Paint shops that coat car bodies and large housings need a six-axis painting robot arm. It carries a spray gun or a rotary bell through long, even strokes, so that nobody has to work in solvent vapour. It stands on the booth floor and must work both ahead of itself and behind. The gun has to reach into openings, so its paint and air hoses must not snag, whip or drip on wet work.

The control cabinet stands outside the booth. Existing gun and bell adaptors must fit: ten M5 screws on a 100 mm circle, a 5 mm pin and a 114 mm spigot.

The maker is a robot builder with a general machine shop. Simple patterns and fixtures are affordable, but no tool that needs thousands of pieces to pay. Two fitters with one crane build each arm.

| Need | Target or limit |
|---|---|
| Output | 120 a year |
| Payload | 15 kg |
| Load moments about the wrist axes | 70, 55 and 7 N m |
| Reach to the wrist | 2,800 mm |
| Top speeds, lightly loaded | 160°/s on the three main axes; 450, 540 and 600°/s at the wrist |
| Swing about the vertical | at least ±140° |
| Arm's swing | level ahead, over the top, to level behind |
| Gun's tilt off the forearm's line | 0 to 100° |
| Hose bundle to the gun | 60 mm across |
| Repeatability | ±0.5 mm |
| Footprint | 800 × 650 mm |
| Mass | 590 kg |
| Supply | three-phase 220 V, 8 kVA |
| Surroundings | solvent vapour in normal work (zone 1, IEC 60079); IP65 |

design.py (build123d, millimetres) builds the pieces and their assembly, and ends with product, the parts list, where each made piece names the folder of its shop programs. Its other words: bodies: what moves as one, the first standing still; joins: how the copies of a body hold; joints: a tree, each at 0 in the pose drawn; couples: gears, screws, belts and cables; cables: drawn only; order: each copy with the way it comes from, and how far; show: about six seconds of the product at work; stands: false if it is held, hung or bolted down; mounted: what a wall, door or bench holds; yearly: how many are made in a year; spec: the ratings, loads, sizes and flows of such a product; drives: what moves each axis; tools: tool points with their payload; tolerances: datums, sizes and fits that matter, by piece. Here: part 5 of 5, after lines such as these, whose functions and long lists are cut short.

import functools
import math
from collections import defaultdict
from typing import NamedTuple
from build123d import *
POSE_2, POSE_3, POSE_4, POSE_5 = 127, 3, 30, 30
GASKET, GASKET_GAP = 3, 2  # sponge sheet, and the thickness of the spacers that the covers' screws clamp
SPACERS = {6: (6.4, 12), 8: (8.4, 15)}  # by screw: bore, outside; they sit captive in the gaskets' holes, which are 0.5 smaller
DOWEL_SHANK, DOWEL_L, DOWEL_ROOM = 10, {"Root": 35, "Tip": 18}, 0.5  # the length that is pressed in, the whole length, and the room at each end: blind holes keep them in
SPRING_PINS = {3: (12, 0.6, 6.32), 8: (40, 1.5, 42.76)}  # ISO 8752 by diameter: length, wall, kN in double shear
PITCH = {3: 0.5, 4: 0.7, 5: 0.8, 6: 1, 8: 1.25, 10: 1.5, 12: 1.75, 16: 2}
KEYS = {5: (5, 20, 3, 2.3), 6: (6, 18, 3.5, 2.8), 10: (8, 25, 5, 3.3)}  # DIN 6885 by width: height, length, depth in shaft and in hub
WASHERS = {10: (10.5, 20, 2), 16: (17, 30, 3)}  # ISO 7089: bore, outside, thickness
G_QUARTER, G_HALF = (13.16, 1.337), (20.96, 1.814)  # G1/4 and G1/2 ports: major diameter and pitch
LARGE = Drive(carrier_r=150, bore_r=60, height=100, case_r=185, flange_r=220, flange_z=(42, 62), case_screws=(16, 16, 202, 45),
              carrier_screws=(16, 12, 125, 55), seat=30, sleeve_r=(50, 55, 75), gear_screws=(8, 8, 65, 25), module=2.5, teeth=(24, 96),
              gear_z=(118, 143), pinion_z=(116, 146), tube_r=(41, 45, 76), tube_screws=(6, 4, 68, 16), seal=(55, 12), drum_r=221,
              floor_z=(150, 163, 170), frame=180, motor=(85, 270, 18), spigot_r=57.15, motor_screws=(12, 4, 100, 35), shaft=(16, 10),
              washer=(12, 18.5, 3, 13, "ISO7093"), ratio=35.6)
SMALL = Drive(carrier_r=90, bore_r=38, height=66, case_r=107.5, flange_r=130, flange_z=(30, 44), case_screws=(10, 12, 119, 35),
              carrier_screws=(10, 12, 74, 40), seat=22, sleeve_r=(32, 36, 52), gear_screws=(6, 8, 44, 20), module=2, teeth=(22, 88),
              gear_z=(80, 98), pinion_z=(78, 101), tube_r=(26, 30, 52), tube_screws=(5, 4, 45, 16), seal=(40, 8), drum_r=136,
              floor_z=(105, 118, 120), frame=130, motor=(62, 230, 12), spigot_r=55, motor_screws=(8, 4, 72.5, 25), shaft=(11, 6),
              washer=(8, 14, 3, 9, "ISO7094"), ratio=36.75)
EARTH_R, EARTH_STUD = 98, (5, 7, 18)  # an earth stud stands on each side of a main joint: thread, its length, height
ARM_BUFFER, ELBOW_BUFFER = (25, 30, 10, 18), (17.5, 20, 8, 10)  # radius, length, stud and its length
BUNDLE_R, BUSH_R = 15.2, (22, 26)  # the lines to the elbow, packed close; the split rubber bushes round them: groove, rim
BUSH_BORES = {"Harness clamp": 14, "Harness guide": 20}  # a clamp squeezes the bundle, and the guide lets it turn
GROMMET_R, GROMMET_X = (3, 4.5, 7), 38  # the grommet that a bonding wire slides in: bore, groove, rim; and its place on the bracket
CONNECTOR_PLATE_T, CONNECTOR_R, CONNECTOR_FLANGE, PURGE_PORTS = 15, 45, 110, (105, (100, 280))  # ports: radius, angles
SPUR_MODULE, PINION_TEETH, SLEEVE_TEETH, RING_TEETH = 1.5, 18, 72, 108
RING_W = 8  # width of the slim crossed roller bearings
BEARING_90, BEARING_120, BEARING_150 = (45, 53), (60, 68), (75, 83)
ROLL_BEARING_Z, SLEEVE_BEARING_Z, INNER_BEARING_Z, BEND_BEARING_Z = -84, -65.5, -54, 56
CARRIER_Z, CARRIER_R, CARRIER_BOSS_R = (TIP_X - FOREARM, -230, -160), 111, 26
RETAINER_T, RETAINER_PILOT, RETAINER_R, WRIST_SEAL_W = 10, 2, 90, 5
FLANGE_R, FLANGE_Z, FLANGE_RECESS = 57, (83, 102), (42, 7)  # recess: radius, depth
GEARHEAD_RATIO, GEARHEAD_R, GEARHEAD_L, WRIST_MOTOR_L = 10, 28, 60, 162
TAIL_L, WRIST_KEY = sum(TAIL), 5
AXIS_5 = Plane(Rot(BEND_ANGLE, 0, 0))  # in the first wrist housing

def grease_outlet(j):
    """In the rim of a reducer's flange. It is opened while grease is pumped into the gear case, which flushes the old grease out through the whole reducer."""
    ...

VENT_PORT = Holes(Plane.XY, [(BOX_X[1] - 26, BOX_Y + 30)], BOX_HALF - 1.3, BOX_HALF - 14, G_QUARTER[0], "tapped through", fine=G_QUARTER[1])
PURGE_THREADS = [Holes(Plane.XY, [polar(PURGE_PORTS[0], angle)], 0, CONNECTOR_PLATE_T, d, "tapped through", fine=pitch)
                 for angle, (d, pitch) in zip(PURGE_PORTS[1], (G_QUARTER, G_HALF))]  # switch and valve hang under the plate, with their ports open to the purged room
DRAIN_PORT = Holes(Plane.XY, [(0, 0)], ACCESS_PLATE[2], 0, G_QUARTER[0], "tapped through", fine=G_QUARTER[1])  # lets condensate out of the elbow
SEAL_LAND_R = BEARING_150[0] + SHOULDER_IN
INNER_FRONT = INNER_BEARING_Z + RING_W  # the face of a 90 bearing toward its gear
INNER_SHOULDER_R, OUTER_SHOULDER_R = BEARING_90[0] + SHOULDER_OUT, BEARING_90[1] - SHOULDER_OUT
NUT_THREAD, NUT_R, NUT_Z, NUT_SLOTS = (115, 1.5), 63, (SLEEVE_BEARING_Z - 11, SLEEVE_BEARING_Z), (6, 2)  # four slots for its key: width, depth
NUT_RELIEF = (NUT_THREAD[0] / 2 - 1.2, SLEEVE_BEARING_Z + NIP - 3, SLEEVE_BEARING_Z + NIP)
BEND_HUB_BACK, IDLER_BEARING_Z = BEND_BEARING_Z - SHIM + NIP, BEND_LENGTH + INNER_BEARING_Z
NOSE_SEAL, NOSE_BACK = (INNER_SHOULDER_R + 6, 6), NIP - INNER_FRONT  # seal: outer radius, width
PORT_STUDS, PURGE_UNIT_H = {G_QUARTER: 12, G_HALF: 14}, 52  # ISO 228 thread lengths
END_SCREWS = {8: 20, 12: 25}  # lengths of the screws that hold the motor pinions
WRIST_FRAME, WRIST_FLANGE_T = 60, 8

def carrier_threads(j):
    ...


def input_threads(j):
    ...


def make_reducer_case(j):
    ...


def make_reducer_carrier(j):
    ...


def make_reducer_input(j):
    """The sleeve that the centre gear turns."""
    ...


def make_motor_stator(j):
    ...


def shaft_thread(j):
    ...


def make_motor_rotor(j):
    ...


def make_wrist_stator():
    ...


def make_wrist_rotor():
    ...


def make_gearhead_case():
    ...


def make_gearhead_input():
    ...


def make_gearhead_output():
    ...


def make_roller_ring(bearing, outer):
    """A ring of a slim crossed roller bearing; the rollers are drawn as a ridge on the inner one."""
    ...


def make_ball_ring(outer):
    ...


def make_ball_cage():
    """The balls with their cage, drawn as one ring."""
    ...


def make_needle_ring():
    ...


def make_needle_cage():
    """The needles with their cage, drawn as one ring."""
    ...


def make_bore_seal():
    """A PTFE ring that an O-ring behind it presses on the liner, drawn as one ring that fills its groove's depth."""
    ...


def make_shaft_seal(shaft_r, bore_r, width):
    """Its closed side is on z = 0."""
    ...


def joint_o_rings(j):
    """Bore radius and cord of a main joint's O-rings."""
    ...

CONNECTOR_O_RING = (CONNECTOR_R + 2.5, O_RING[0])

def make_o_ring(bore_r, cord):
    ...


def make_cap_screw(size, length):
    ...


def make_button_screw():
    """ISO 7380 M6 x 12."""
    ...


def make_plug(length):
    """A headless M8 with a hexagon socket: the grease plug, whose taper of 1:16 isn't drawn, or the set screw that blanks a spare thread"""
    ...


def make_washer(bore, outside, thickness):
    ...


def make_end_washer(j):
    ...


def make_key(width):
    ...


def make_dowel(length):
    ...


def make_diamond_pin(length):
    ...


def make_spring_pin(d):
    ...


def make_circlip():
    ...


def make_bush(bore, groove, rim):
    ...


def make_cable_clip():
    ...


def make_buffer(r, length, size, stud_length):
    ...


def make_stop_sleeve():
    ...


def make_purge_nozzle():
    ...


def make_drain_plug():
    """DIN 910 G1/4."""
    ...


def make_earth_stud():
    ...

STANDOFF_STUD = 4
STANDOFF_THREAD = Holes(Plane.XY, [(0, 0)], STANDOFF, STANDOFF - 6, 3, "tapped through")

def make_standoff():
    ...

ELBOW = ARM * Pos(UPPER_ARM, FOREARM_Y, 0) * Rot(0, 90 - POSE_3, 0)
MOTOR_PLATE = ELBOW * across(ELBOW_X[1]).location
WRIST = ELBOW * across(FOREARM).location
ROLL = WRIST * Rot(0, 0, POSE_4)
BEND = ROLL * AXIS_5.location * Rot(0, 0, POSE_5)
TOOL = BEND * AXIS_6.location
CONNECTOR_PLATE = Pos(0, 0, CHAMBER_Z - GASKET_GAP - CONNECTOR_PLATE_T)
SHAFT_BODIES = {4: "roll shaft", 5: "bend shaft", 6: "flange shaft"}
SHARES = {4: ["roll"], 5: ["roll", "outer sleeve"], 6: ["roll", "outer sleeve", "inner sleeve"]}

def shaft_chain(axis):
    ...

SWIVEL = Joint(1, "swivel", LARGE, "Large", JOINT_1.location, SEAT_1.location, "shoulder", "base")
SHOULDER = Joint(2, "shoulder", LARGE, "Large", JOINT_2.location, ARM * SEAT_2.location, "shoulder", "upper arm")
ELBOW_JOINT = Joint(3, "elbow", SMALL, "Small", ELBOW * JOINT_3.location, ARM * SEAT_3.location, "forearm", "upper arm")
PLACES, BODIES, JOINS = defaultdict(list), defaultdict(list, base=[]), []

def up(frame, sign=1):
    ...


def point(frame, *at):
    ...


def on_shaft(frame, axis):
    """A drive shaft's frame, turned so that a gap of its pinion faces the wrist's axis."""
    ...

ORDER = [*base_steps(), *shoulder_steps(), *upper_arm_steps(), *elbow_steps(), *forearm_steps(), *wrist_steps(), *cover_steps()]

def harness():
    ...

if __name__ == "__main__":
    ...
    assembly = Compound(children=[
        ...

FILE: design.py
        *[at * make_stop_sleeve() for at in PLACES["Stop sleeve"]],  # Stop sleeve
        *[at * make_buffer(*ARM_BUFFER) for at in PLACES["Shoulder buffer"]],  # Shoulder buffer
        *[at * make_buffer(*ELBOW_BUFFER) for at in PLACES["Elbow buffer"]],  # Elbow buffer
        *[at * make_spring_pin(8) for at in PLACES["Spring pin 8"]],  # Spring pin 8
        *[at * make_spring_pin(3) for at in PLACES["Spring pin 3"]],  # Spring pin 3
        *[at * make_o_ring(*joint_o_rings(LARGE)["carrier"]) for at in PLACES["Large carrier O-ring"]],  # Large carrier O-ring
        *[at * make_washer(*WASHERS[16]) for at in PLACES["Washer M16"]],  # Washer M16
        *[at * make_earth_stud() for at in PLACES["Earth stud"]],  # Earth stud
        *[at * make_washer(*SPACERS[6], GASKET_GAP) for at in PLACES["Gasket spacer M6"]],  # Gasket spacer M6
        *[at * make_shaft_seal(LARGE.tube_r[1], *LARGE.seal) for at in PLACES["Large tube seal"]],  # Large tube seal
        *[at * make_plug(8) for at in PLACES["Grease plug"]],  # Grease plug
        *[at * make_bush(BUSH_BORES["Harness clamp"], *BUSH_R) for at in PLACES["Harness clamp"]],  # Harness clamp
        *[at * make_bush(BUSH_BORES["Harness guide"], *BUSH_R) for at in PLACES["Harness guide"]],  # Harness guide
        *[at * make_bush(*GROMMET_R) for at in PLACES["Wire grommet"]],  # Wire grommet
        *[at * make_cable_clip() for at in PLACES["Cable clip"]],  # Cable clip
        *[at * make_standoff() for at in PLACES["Standoff"]],  # Standoff
        *[at * make_motor_stator(LARGE) for at in PLACES["Large motor stator"]],  # Large motor stator
        *[at * make_motor_rotor(LARGE) for at in PLACES["Large motor rotor"]],  # Large motor rotor
        *[at * make_key(LARGE.shaft[1]) for at in PLACES["Large motor key"]],  # Large motor key
        *[at * make_end_washer(LARGE) for at in PLACES["Large end washer"]],  # Large end washer
        *[at * make_cap_screw(LARGE.washer[0], END_SCREWS[LARGE.washer[0]]) for at in PLACES["Large end screw with thread lock"]],  # Large end screw with thread lock
        *[at * make_o_ring(*joint_o_rings(LARGE)["motor"]) for at in PLACES["Large motor O-ring"]],  # Large motor O-ring
        *[at * make_o_ring(*joint_o_rings(SMALL)["carrier"]) for at in PLACES["Small carrier O-ring"]],  # Small carrier O-ring
        *[at * make_reducer_case(SMALL) for at in PLACES["Small reducer case"]],  # Small reducer case
        *[at * make_o_ring(*joint_o_rings(SMALL)["tube"]) for at in PLACES["Small tube O-ring"]],  # Small tube O-ring
        *[at * make_reducer_carrier(SMALL) for at in PLACES["Small reducer carrier"]],  # Small reducer carrier
        *[at * make_reducer_input(SMALL) for at in PLACES["Small reducer input"]],  # Small reducer input
        *[at * make_o_ring(*joint_o_rings(SMALL)["case"]) for at in PLACES["Small case O-ring"]],  # Small case O-ring
        *[at * make_shaft_seal(SMALL.tube_r[1], *SMALL.seal) for at in PLACES["Small tube seal"]],  # Small tube seal
        *[at * make_motor_stator(SMALL) for at in PLACES["Small motor stator"]],  # Small motor stator
        *[at * make_motor_rotor(SMALL) for at in PLACES["Small motor rotor"]],  # Small motor rotor
        *[at * make_key(SMALL.shaft[1]) for at in PLACES["Small motor key"]],  # Small motor key
        *[at * make_end_washer(SMALL) for at in PLACES["Small end washer"]],  # Small end washer
        *[at * make_cap_screw(SMALL.washer[0], END_SCREWS[SMALL.washer[0]]) for at in PLACES["Small end screw with thread lock"]],  # Small end screw with thread lock
        *[at * make_o_ring(*joint_o_rings(SMALL)["motor"]) for at in PLACES["Small motor O-ring"]],  # Small motor O-ring
        *[at * make_washer(*WASHERS[10]) for at in PLACES["Washer M10"]],  # Washer M10
        *[at * make_wrist_stator() for at in PLACES["Wrist motor stator"]],  # Wrist motor stator
        *[at * make_wrist_rotor() for at in PLACES["Wrist motor rotor"]],  # Wrist motor rotor
        *[at * make_key(WRIST_KEY) for at in PLACES["Wrist motor key"]],  # Wrist motor key
        *[at * make_gearhead_case() for at in PLACES["Gearhead case"]],  # Gearhead case
        *[at * make_gearhead_input() for at in PLACES["Gearhead input"]],  # Gearhead input
        *[at * make_gearhead_output() for at in PLACES["Gearhead output"]],  # Gearhead output
        *[at * make_dowel(DOWEL_L["Root"]) for at in PLACES["Root dowel"]],  # Root dowel
        *[at * make_diamond_pin(DOWEL_L["Root"]) for at in PLACES["Root diamond pin"]],  # Root diamond pin
        *[at * make_plug(10) for at in PLACES["Blanking screw"]],  # Blanking screw
        *[at * make_roller_ring(BEARING_150, True) for at in PLACES["Crossed roller 150 outer ring"]],  # Crossed roller 150 outer ring
        *[at * make_roller_ring(BEARING_150, False) for at in PLACES["Crossed roller 150 inner ring"]],  # Crossed roller 150 inner ring
        *[at * make_shaft_seal(SEAL_LAND_R, SEAL_LAND_R + 5, WRIST_SEAL_W) for at in PLACES["Wrist seal"]],  # Wrist seal
        *[at * make_roller_ring(BEARING_120, True) for at in PLACES["Crossed roller 120 outer ring"]],  # Crossed roller 120 outer ring
        *[at * make_roller_ring(BEARING_120, False) for at in PLACES["Crossed roller 120 inner ring"]],  # Crossed roller 120 inner ring
        *[at * make_roller_ring(BEARING_90, True) for at in PLACES["Crossed roller 90 outer ring"]],  # Crossed roller 90 outer ring
        *[at * make_roller_ring(BEARING_90, False) for at in PLACES["Crossed roller 90 inner ring"]],  # Crossed roller 90 inner ring
        *[at * make_shaft_seal(INNER_SHOULDER_R, *NOSE_SEAL) for at in PLACES["Flange seal"]],  # Flange seal
        *[at * make_ball_ring(True) for at in PLACES["Pinion bearing outer ring"]],  # Pinion bearing outer ring
        *[at * make_ball_cage() for at in PLACES["Pinion bearing cage"]],  # Pinion bearing cage
        *[at * make_ball_ring(False) for at in PLACES["Pinion bearing inner ring"]],  # Pinion bearing inner ring
        *[at * make_needle_ring() for at in PLACES["Needle bearing ring"]],  # Needle bearing ring
        *[at * make_needle_cage() for at in PLACES["Needle bearing cage"]],  # Needle bearing cage
        *[at * make_bore_seal() for at in PLACES["Bore seal"]],  # Bore seal
        *[at * make_circlip() for at in PLACES["Circlip"]],  # Circlip
        *[at * make_dowel(DOWEL_L["Tip"]) for at in PLACES["Tip dowel"]],  # Tip dowel
        *[at * make_diamond_pin(DOWEL_L["Tip"]) for at in PLACES["Tip diamond pin"]],  # Tip diamond pin
        *[at * make_button_screw() for at in PLACES["Button screw"]],  # Button screw
        *[at * make_washer(*SPACERS[8], GASKET_GAP) for at in PLACES["Gasket spacer M8"]],  # Gasket spacer M8
        *[at * make_purge_nozzle() for at in PLACES["Purge nozzle"]],  # Purge nozzle
        *[at * make_drain_plug() for at in PLACES["Drain plug"]],  # Drain plug
        *[at * make_cap_screw(3, 6) for at in PLACES["Cap screw M3x6"]],  # Cap screw M3x6
        *[at * make_cap_screw(3, 10) for at in PLACES["Cap screw M3x10"]],  # Cap screw M3x10
        *[at * make_cap_screw(4, 12) for at in PLACES["Cap screw M4x12"]],  # Cap screw M4x12
        *[at * make_cap_screw(4, 16) for at in PLACES["Cap screw M4x16"]],  # Cap screw M4x16

        *[at * make_cap_screw(4, 20) for at in PLACES["Cap screw M4x20"]],  # Cap screw M4x20
        *[at * make_cap_screw(5, 8) for at in PLACES["Cap screw M5x8"]],  # Cap screw M5x8
        *[at * make_cap_screw(5, 16) for at in PLACES["Cap screw M5x16"]],  # Cap screw M5x16
        *[at * make_cap_screw(5, 20) for at in PLACES["Cap screw M5x20"]],  # Cap screw M5x20
        *[at * make_cap_screw(5, 25) for at in PLACES["Cap screw M5x25"]],  # Cap screw M5x25
        *[at * make_cap_screw(6, 16) for at in PLACES["Cap screw M6x16"]],  # Cap screw M6x16
        *[at * make_cap_screw(6, 20) for at in PLACES["Cap screw M6x20"]],  # Cap screw M6x20
        *[at * make_cap_screw(6, 25) for at in PLACES["Cap screw M6x25"]],  # Cap screw M6x25
        *[at * make_cap_screw(8, 25) for at in PLACES["Cap screw M8x25"]],  # Cap screw M8x25
        *[at * make_cap_screw(8, 30) for at in PLACES["Cap screw M8x30"]],  # Cap screw M8x30
        *[at * make_cap_screw(8, 40) for at in PLACES["Cap screw M8x40"]],  # Cap screw M8x40
        *[at * make_cap_screw(8, 100) for at in PLACES["Cap screw M8x100"]],  # Cap screw M8x100
        *[at * make_cap_screw(10, 35) for at in PLACES["Cap screw M10x35"]],  # Cap screw M10x35
        *[at * make_cap_screw(10, 40) for at in PLACES["Cap screw M10x40"]],  # Cap screw M10x40
        *[at * make_cap_screw(10, 50) for at in PLACES["Cap screw M10x50"]],  # Cap screw M10x50
        *[at * make_cap_screw(12, 35) for at in PLACES["Cap screw M12x35"]],  # Cap screw M12x35
        *[at * make_cap_screw(16, 45) for at in PLACES["Cap screw M16x45"]],  # Cap screw M16x45
        *[at * make_cap_screw(16, 55) for at in PLACES["Cap screw M16x55"]],  # Cap screw M16x55
    ])

# ================================================================ product
WHITE, DARK = "white paint", "black paint"
# The A356 castings are heat-treated to T6 before they are machined, which their steps leave out
IRON, CAST_ALLOY, ALLOY, STRONG_ALLOY, GEAR_STEEL = "cast iron", "aluminium A356", "aluminium 6061-T6", "aluminium 7075-T6", "case-hardening steel 16MnCr5"
MADE = {
    (IRON, WHITE): ["Shoulder housing"],
    (CAST_ALLOY, WHITE): ["Base", "Shoulder cover", "Upper arm", "Arm cover", "Elbow housing", "Elbow cover", "Forearm", "Roll housing"],
    (CAST_ALLOY, DARK): ["Bend housing"],
    (ALLOY, WHITE): ["Hub cover", "Connector plate", "Access plate", "Motor plate", "Forearm panel", "Pinion carrier", "Collar", "Roll retainer"],
    (ALLOY, DARK): ["Bend retainer"],
    (ALLOY, "black anodised aluminium"): ["Nose", "Large guide tube", "Small guide tube", "Liner", "Knuckle liner"],
    (STRONG_ALLOY, "anodised aluminium"): ["Roll hub", "Bend hub"],
    (GEAR_STEEL, "steel"): ["Large centre gear", "Small centre gear", "Large motor pinion", "Small motor pinion", "Roll pinion", "Bend pinion", "Flange pinion",
                            "Outer sleeve", "Inner sleeve", "Driven bevel gear", "Small bevel gear"],
    ("alloy steel 42CrMo4", "steel"): ["Ring gear"],
    ("steel C45", "blackened steel"): ["Flange hub", "Tool flange", "Idler tube", "Ring carrier", "Sleeve nut"],
    ("structural steel S355", "zinc steel"): ["Shaft tube", "Shaft end", "Clamp ring 90", "Clamp ring 120", "Stop pin"],
    ("stainless steel 304", "stainless steel"): ["Roll shim", "Gear shim", "Bearing shim"],
    ("aluminium 5052-H32", "aluminium"): ["Harness bracket"],
    ("foam", "light grey rubber"): ["Hatch gasket", "Shoulder gasket", "Arm gasket", "Elbow gasket", "Access gasket"],  # closed-cell fluororubber sponge
    ("FR4", "green plastic"): ["Junction board"],
}


def bought(name, material, finish, grams, *threads, **more):
    return {"bought": name, "material": material, "finish": finish, "grams": grams, **({"threads": [t for ts in threads for t in ts]} if threads else {}), **more}


def stud(d, pitch, length):
    return [{"male": True, "d": d, "pitch": pitch, "from": [0, 0, 0], "to": [0, 0, -length]}]


def o_ring(bore_r, cord):
    return bought(f"O-ring {math.floor(2 * bore_r)} x {cord}, FKM", "rubber FKM", "black rubber", round(bore_r * cord**2 * 0.009, 1))


def joint_units(j, size, reducer, reducer_grams, motor, motor_grams):
    (key_h, key_l, *_), (thread, washer_r, washer_t, _, standard), (seal_r, seal_w) = KEYS[j.shaft[1]], j.washer, j.seal
    return {
        f"{size} reducer case": bought(reducer, "steel", "blackened steel", reducer_grams[0], grease_outlet(j).threads),
        f"{size} reducer carrier": bought(reducer, "steel", "blackened steel", reducer_grams[1], *(holes.threads for holes in carrier_threads(j))),
        f"{size} reducer input": bought(reducer, "steel", "steel", reducer_grams[2], input_threads(j).threads),
        f"{size} motor stator": bought(motor, "aluminium", DARK, motor_grams[0]),
        f"{size} motor rotor": bought(motor, "steel", "steel", motor_grams[1], shaft_thread(j).threads),
        f"{size} motor key": bought(f"parallel key DIN6885 A {j.shaft[1]} x {key_h} x {key_l}", "steel C45", "steel", round(j.shaft[1] * key_h * key_l * 0.0072)),
        f"{size} end washer": bought(f"large washer {standard} M{thread}, {2 * washer_r:g} x {washer_t}", "steel", "zinc steel", round(washer_r**2 * washer_t * 0.022)),
        f"{size} end screw with thread lock": {"bought": f"ISO4762 M{thread}x{END_SCREWS[thread]}", "finish": "blackened steel"},
        **{f"{size} {where} O-ring": o_ring(*sizes) for where, sizes in joint_o_rings(j).items()},
        f"{size} tube seal": bought(f"rotary shaft seal {2 * j.tube_r[1]} x {2 * seal_r} x {seal_w}, type A, FKM", "rubber FKM", "black rubber", seal_r),
    }


def roller_rings(bearing, grams, dynamic, static):
    name = f"slim crossed roller bearing {2 * bearing[0]} x {2 * bearing[1]} x {RING_W}, {dynamic} kN, {static} kN static"
    return {f"Crossed roller {2 * bearing[0]} {which} ring": bought(name, "bearing steel", "ground steel", grams / 2) for which in ("outer", "inner")}


# Motors and gearheads have the usual frames and spigots; their shafts are cut to the robot maker's lengths and splines, and the wrist's seals are turned to size.
SERVO = "AC servo motor 200 V {}, spring-applied brake 24 V {} N m, absolute encoder, thermal protector"
WRIST_MOTOR, GEARHEAD = SERVO.format("600 W, 1.91 N m, 6000 rpm", 2.5), f"planetary gearbox size {WRIST_FRAME}, {GEARHEAD_RATIO}:1, 20 N m, 40 N m peak"
PIECES = {
    **{name: {"folder": name.lower().replace(" ", "_"), "material": material, "finish": finish} for (material, finish), names in MADE.items() for name in names},
    **joint_units(LARGE, "Large", f"hollow cycloidal reducer size 320 with main bearings and output seal, {LARGE.ratio}:1, 3136 N m", (30000, 45000, 4000),
                  SERVO.format("4.4 kW, 28.4 N m, 4500 rpm, with oil seal", 43), (16600, 6400)),
    **joint_units(SMALL, "Small", f"hollow cycloidal reducer size 100 with main bearings and output seal, {SMALL.ratio}:1, 980 N m", (6700, 11500, 1300),
                  SERVO.format("2 kW, 9.55 N m, 4500 rpm, with oil seal", 14), (6900, 2600)),
    "Wrist motor stator": bought(WRIST_MOTOR, "aluminium", DARK, 1750), "Wrist motor rotor": bought(WRIST_MOTOR, "steel", "steel", 450),
    "Gearhead case": bought(GEARHEAD, "steel", "steel", 750), "Gearhead input": bought(GEARHEAD, "steel", "steel", 150), "Gearhead output": bought(GEARHEAD, "steel", "steel", 250),
    **roller_rings(BEARING_90, 120, 6.8, 12.4), **roller_rings(BEARING_120, 160, 7.8, 16.5), **roller_rings(BEARING_150, 200, 8.8, 20.6),
    **{f"Pinion bearing {part}": bought("deep groove ball bearing 6004-2RS, 20 x 42 x 12, 9.95 kN", "bearing steel", "ground steel", grams)
       for part, grams in (("outer ring", 33), ("cage", 15), ("inner ring", 20))},
    "Wrist seal": bought("rotary shaft seal 156 x 166 x 5, FKM with PTFE lip", "rubber FKM", "black rubber", 16),
    "Flange seal": bought("rotary shaft seal 95 x 107 x 6, FKM with PTFE lip", "rubber FKM", "black rubber", 13),
    "Bore seal": bought("rotary rod seal 74 x 81.5 x 3.2, PTFE ring on an FKM O-ring", "rubber FKM", "black rubber", 5),
    **{f"Needle bearing {part}": bought("needle roller bearing RNA4904, 25 x 37 x 17, 21 kN, 25.5 kN static", "bearing steel", "ground steel", grams) for part, grams in (("ring", 36), ("cage", 18))},
    **{f"Spring pin {d}": bought(f"slotted spring pin ISO 8752 {d} x {length}, heavy duty, {shear} kN", "spring steel", "oiled spring steel", round((d - wall) * wall * length * 0.023, 1))
       for d, (length, wall, shear) in SPRING_PINS.items()},
    "Wrist motor key": bought("parallel key DIN6885 A 5 x 5 x 20", "steel C45", "steel", 3.7),
    "Circlip": bought("shaft circlip DIN 471 20 x 1.2", "spring steel", "blackened steel", 1.3, flexible=True),
    **{f"{end} dowel": {"bought": f"ISO2338 8x{length}"} for end, length in DOWEL_L.items()},
    **{f"{end} diamond pin": bought(f"diamond locating pin 8 x {length}, shank p6, hardened", "steel", "ground steel", round(0.35 * length)) for end, length in DOWEL_L.items()},
    "Earth stud": bought("earth stud M5 with nuts, serrated washer and ring terminal", "brass", "nickel", 9, stud(5, PITCH[5], EARTH_STUD[1])),
    **{name: bought(f"polyurethane stop buffer {2 * r:g} x {length} with M{size} stud, 90 Shore A", "rubber PU", "black rubber", grams, stud(size, PITCH[size], stud_length))
       for name, (r, length, size, stud_length), grams in (("Shoulder buffer", ARM_BUFFER, 115), ("Elbow buffer", ELBOW_BUFFER, 40))},
    "Stop sleeve": bought("polyurethane spring tube 35 x 56 x 50, 90 Shore A", "rubber PU", "black rubber", 88),
    **{name: bought(f"split rubber grommet for hole {2 * BUSH_R[0]}, bore {2 * bore:g}", "rubber", "black rubber", grams) for (name, bore), grams in zip(BUSH_BORES.items(), (13, 9))},
    "Wire grommet": bought("rubber grommet for hole 9, bore 6", "rubber", "black rubber", 1),
    "Cable clip": bought("cushioned P-clip DIN 3016 for cable 9, band 12, screw M5", "steel", "zinc steel", 6),
    "Grease plug": bought("taper screw plug DIN906 M8x1, steel, hexagon socket 4", "steel", "zinc steel", 2.5, stud(8, 1, 8)),
    "Blanking screw": {"bought": "ISO4026 M8x10", "finish": "zinc steel"}, "Button screw": {"bought": "ISO7380 M6x12", "finish": "zinc steel"},
    "Connector O-ring": o_ring(*CONNECTOR_O_RING),
    **{f"Gasket spacer M{size}": bought(f"spacer washer {bore} x {outside} x {GASKET_GAP}, steel", "steel", "zinc steel", round((outside**2 - bore**2) * GASKET_GAP * 0.0062, 1))
       for size, (bore, outside) in SPACERS.items()},
    **{f"Washer M{size}": {"bought": f"ISO7089 M{size}", "finish": "zinc steel"} for size in WASHERS},  # 300 HV
    "Standoff": bought("male-female hexagon standoff M3 x 8 + 4, brass", "brass", "brass", 1.6, stud(3, PITCH[3], STANDOFF_STUD), STANDOFF_THREAD.threads),
    "Harness connector": bought("flameproof bulkhead connector with potted leads, keyed: 6 poles of 100 A, 3 of 50 A, 49 of 20 A, earth and one air contact", "aluminium", "aluminium", 1200),
    "Pressure switch": bought("pressure switch G1/4, 0.5 to 5 kPa, intrinsically safe, with M12 plug", "stainless steel", "stainless steel", 120, stud(*G_QUARTER, PORT_STUDS[G_QUARTER])),
    "Exhaust valve": bought("purge exhaust valve G1/2 with flow switch, spark arrester and M12 plug", "stainless steel", "stainless steel", 320, stud(*G_HALF, PORT_STUDS[G_HALF])),
    "Purge nozzle": bought("purge nozzle G1/4 for tube 10, with capped test point", "brass", "nickel", 55, stud(*G_QUARTER, 11)),
    "Drain plug": bought("hexagon head screw plug DIN 910 G1/4", "steel", "zinc steel", 21, stud(*G_QUARTER, DRAIN_PORT.depth)),
    # class 12.9 from M10 up, 10.9 with zinc flake below
    **{name: {"bought": name.replace("Cap screw", "ISO4762"), "finish": "blackened steel" if name.startswith("Cap screw M1") else "zinc steel"} for name in PLACES if name.startswith("Cap screw")},
}


for name, male, levels in (("Outer sleeve", True, (NUT_Z[0], NUT_RELIEF[1])), ("Sleeve nut", False, NUT_Z)):
    PIECES[name]["threads"] = [{"male": male, "d": NUT_THREAD[0], "pitch": NUT_THREAD[1], "from": [0, 0, levels[0]], "to": [0, 0, levels[1]]}]


def hinge(name, on, moves, frame, limits=None, pose=0, sign=1):
    return {"name": name, "type": "hinge", "on": on, "moves": moves, "at": point(frame, 0, 0, 0), "axis": up(frame, sign),
            **({"range": [limit - pose for limit in limits]} if limits else {})}


def couple(follows, drive, ratio, *between, **more):
    return {"follows": follows, "drive": drive, "ratio": ratio, "between": list(between), **more}


# Axes 1 to 3 meet their stops 2 to 4 degrees past these ranges. The shoulder's last 20 degrees each way need a pedestal or a wall, and the controller keeps the arm off the base there.
JOINTS = [hinge("swivel", "base", "shoulder", SWIVEL.frame, (-160, 160)), hinge("shoulder", "shoulder", "upper arm", SHOULDER.frame, (-40, 220), POSE_2),
          hinge("elbow", "upper arm", "forearm", ELBOW_JOINT.frame, (-70, 250), POSE_3), hinge("roll", "forearm", "roll", ROLL * Pos(0, 0, ROLL_BEARING_Z), (-360, 360), POSE_4),
          hinge("bend", "roll", "bend", BEND * Pos(0, 0, BEND_BEARING_Z), (-360, 360), POSE_5), hinge("flange", "bend", "flange", TOOL * Pos(0, 0, -INNER_FRONT), (-360, 360)),
          hinge("outer sleeve", "roll", "outer sleeve", ROLL * Pos(0, 0, SLEEVE_BEARING_Z)), hinge("idler", "bend", "idler", BEND * Pos(0, 0, IDLER_BEARING_Z)),
          hinge("inner sleeve", "outer sleeve", "inner sleeve", ROLL * Pos(0, 0, INNER_BEARING_Z))]
COUPLES = [couple("outer sleeve", "bend", 1, "Outer sleeve-1", "Driven bevel gear-1"), couple("idler", "flange", 1, "Small bevel gear-2", "Small bevel gear-4"),
           couple("inner sleeve", "idler", 1, "Small bevel gear-1", "Small bevel gear-3")]
DRIVES = []  # Each speed is an axis's top speed, which its motor reaches under a light load. The controller slows a stretched, loaded arm to the motors' rated power.
for joint, copy, sense, rated, peak in ((SWIVEL, 1, 1, 3130, 7800), (SHOULDER, 2, -1, 3130, 7800), (ELBOW_JOINT, 1, 1, 980, 2450)):
    gear, rotor, size, drive = f"{joint.name} gear", f"{joint.name} rotor", joint.size, joint.drive
    JOINTS += [hinge(gear, joint.case_body, gear, joint.frame * Pos(0, 0, drive.height)), hinge(rotor, joint.case_body, rotor, joint.frame * Pos(drive.centres, 0, drive.floor_z[2]))]
    COUPLES += [couple(gear, joint.name, sense * drive.ratio, f"{size} reducer input-{copy}", f"{size} reducer carrier-{copy}", unit=True),
                couple(rotor, gear, -drive.teeth[1] / drive.teeth[0], f"{size} motor pinion-{copy}", f"{size} centre gear-{copy}")]
    DRIVES += [{"joint": joint.name, "by": [f"{size} motor stator-{copy}", f"{size} motor rotor-{copy}"], "rated": rated, "peak": peak, "speed": 160, "brake": True}]

# The flange has a motor like the bend's, whose current the controller limits. That motor turns with the bend as well as with the roll
for copy, (axis, wheel, ratio, rated, peak, speed) in enumerate(((4, "Ring gear-1", RING_TEETH / PINION_TEETH, 100, 240, 450),
                                                                 (5, "Outer sleeve-1", -SLEEVE_TEETH / PINION_TEETH, 66, 160, 540),
                                                                 (6, "Inner sleeve-1", -SLEEVE_TEETH / PINION_TEETH, 30, 60, 600)), 1):
    shaft, chain = SHAFT_BODIES[axis], shaft_chain(axis)
    driven, rotor = shaft.split()[0], shaft.replace("shaft", "rotor")
    for name, carried_by, share in zip(chain, ["forearm", *chain], SHARES[axis]):
        JOINTS += [hinge(name, carried_by, name, on_shaft(WRIST, axis) * Pos(0, 0, CARRIER_Z[2]))]
        COUPLES += [couple(name, share, ratio, f"{driven.capitalize()} pinion-1", wheel)]
    JOINTS += [hinge(rotor, "forearm", rotor, on_shaft(MOTOR_PLATE, axis))]
    COUPLES += [couple(rotor, shaft, GEARHEAD_RATIO, f"Gearhead input-{copy}", f"Gearhead output-{copy}", unit=True)]
    DRIVES += [{"joint": driven, "by": [f"Wrist motor stator-{copy}", f"Wrist motor rotor-{copy}"], "rated": rated, "peak": peak, "speed": speed, "brake": True,
                **({"with": "roll"} if axis > 4 else {})}]

product = {
    "name": "Six-axis painting robot with hollow wrist",
    "yearly": 120,
    "pieces": PIECES,
    "bodies": dict(BODIES),
    "joins": JOINS,
    "joints": JOINTS,
    "couples": COUPLES,
    "drives": DRIVES,
    "tools": [{"on": "Tool flange-1", "at": point(TOOL, 0, 0, FLANGE_Z[1]), "payload_kg": 15}],
    # The cabinet stands apart. It takes three-phase 220 V, 8 kVA, and holds the drives, the purge control and the two-channel stop circuit, which opens
    # the drives' contactors and drops every brake. All lines but those of rail 4 start at the harness connector.
    # Rail 1, motors: 200 V three-phase from six drives. Axes 1 and 2: 33 A, 84 A peak, 4 x 6 mm2 (17 across). Axis 3: 13 A, 42 A peak, 4 x 2.5 mm2 (12 across).
    #   Axes 4 to 6: 4.5 A, 17 A peak, 4 x 0.75 mm2 (9 across). The fourth core is the earth. The connector's poles for these three sizes bear 100, 50 and 20 A.
    #   A 10 mm2 earth wire (6 across) goes from the connector to the base's stud, and 6 mm2 wires (5 across) bond shoulder, upper arm and elbow to it.
    #   The cabinet's breaker and the drives' current limits protect these lines; rails 2 and 3 have fuses there.
    # Rail 2, brakes: 24 V from a 6 A supply, through one brake output for each axis, on a pair in that motor's cable (1.1 A, 1.1 A, 0.8 A, 3 x 0.3 A).
    #   A second pair in each motor's cable takes its thermal protector to a 24 V, 10 mA input of its drive, which stops the robot.
    # Rail 3, encoders: 5 V, 1 A, with a serial pair for each, in one trunk to the shoulder's board (9 across) and one to the elbow's (11 across); a lead of 6
    #   goes from the board to each encoder. Each board has a resettable fuse, and a 3.6 V cell that keeps the turn counters alive. The shoulder's has two sockets to spare.
    # Rail 4, purge: pressure switch and flow switch on 8 V, 10 mA barrier inputs; either one cuts the drives. Their intrinsically safe leads stay out of
    #   the harness, and plug onto them under the base. Air comes up the blue tube to the nozzle in the elbow, and flows back through the links and guide tubes to the exhaust valve.
    "cables": harness(),
    "order": ORDER,
    "show": [{"move": {"swivel": -70, "shoulder": -42, "elbow": 22, "roll": 60, "bend": -60, "flange": -120}, "seconds": 1.3},
             {"move": {"swivel": 20, "roll": -120, "bend": 30, "flange": 120}, "seconds": 1.2},
             {"move": {"shoulder": -55, "elbow": 12, "bend": 60}, "seconds": 0.4},
             {"move": {"swivel": -70, "roll": 60, "bend": -60, "flange": -250}, "seconds": 1.2},
             {"move": {"shoulder": -68, "elbow": 4, "bend": -90}, "seconds": 0.4},
             {"move": {"swivel": 20, "roll": -120, "bend": 30, "flange": 120}, "seconds": 1.2},
             {"move": {"swivel": 0, "shoulder": 0, "elbow": 0, "roll": 0, "bend": 0, "flange": 0}, "seconds": 1}],
    "tolerances": {"Roll housing": {"features": [{"at": point(AXIS_5.location, BEARING_150[1], 0, BEND_BEARING_Z + RING_W / 2), "size": "H8", "ra": 1.6}]}},  # bearing seat
    "stands": False,  # eight M20 anchors hold it
    "mounted": ["Base-1"],
    "spec": {"grams": 590000, "ip": 65, "watts": 8000,
             "flows": [{"of": "air", "bar": 0.03, "bore": 4, "in": point(ELBOW, *VENT_PORT.at[0], VENT_PORT.mouth - 45), "out": point(CONNECTOR_PLATE, *PURGE_THREADS[1].at[0], CONNECTOR_PLATE_T - 5)}]},
}
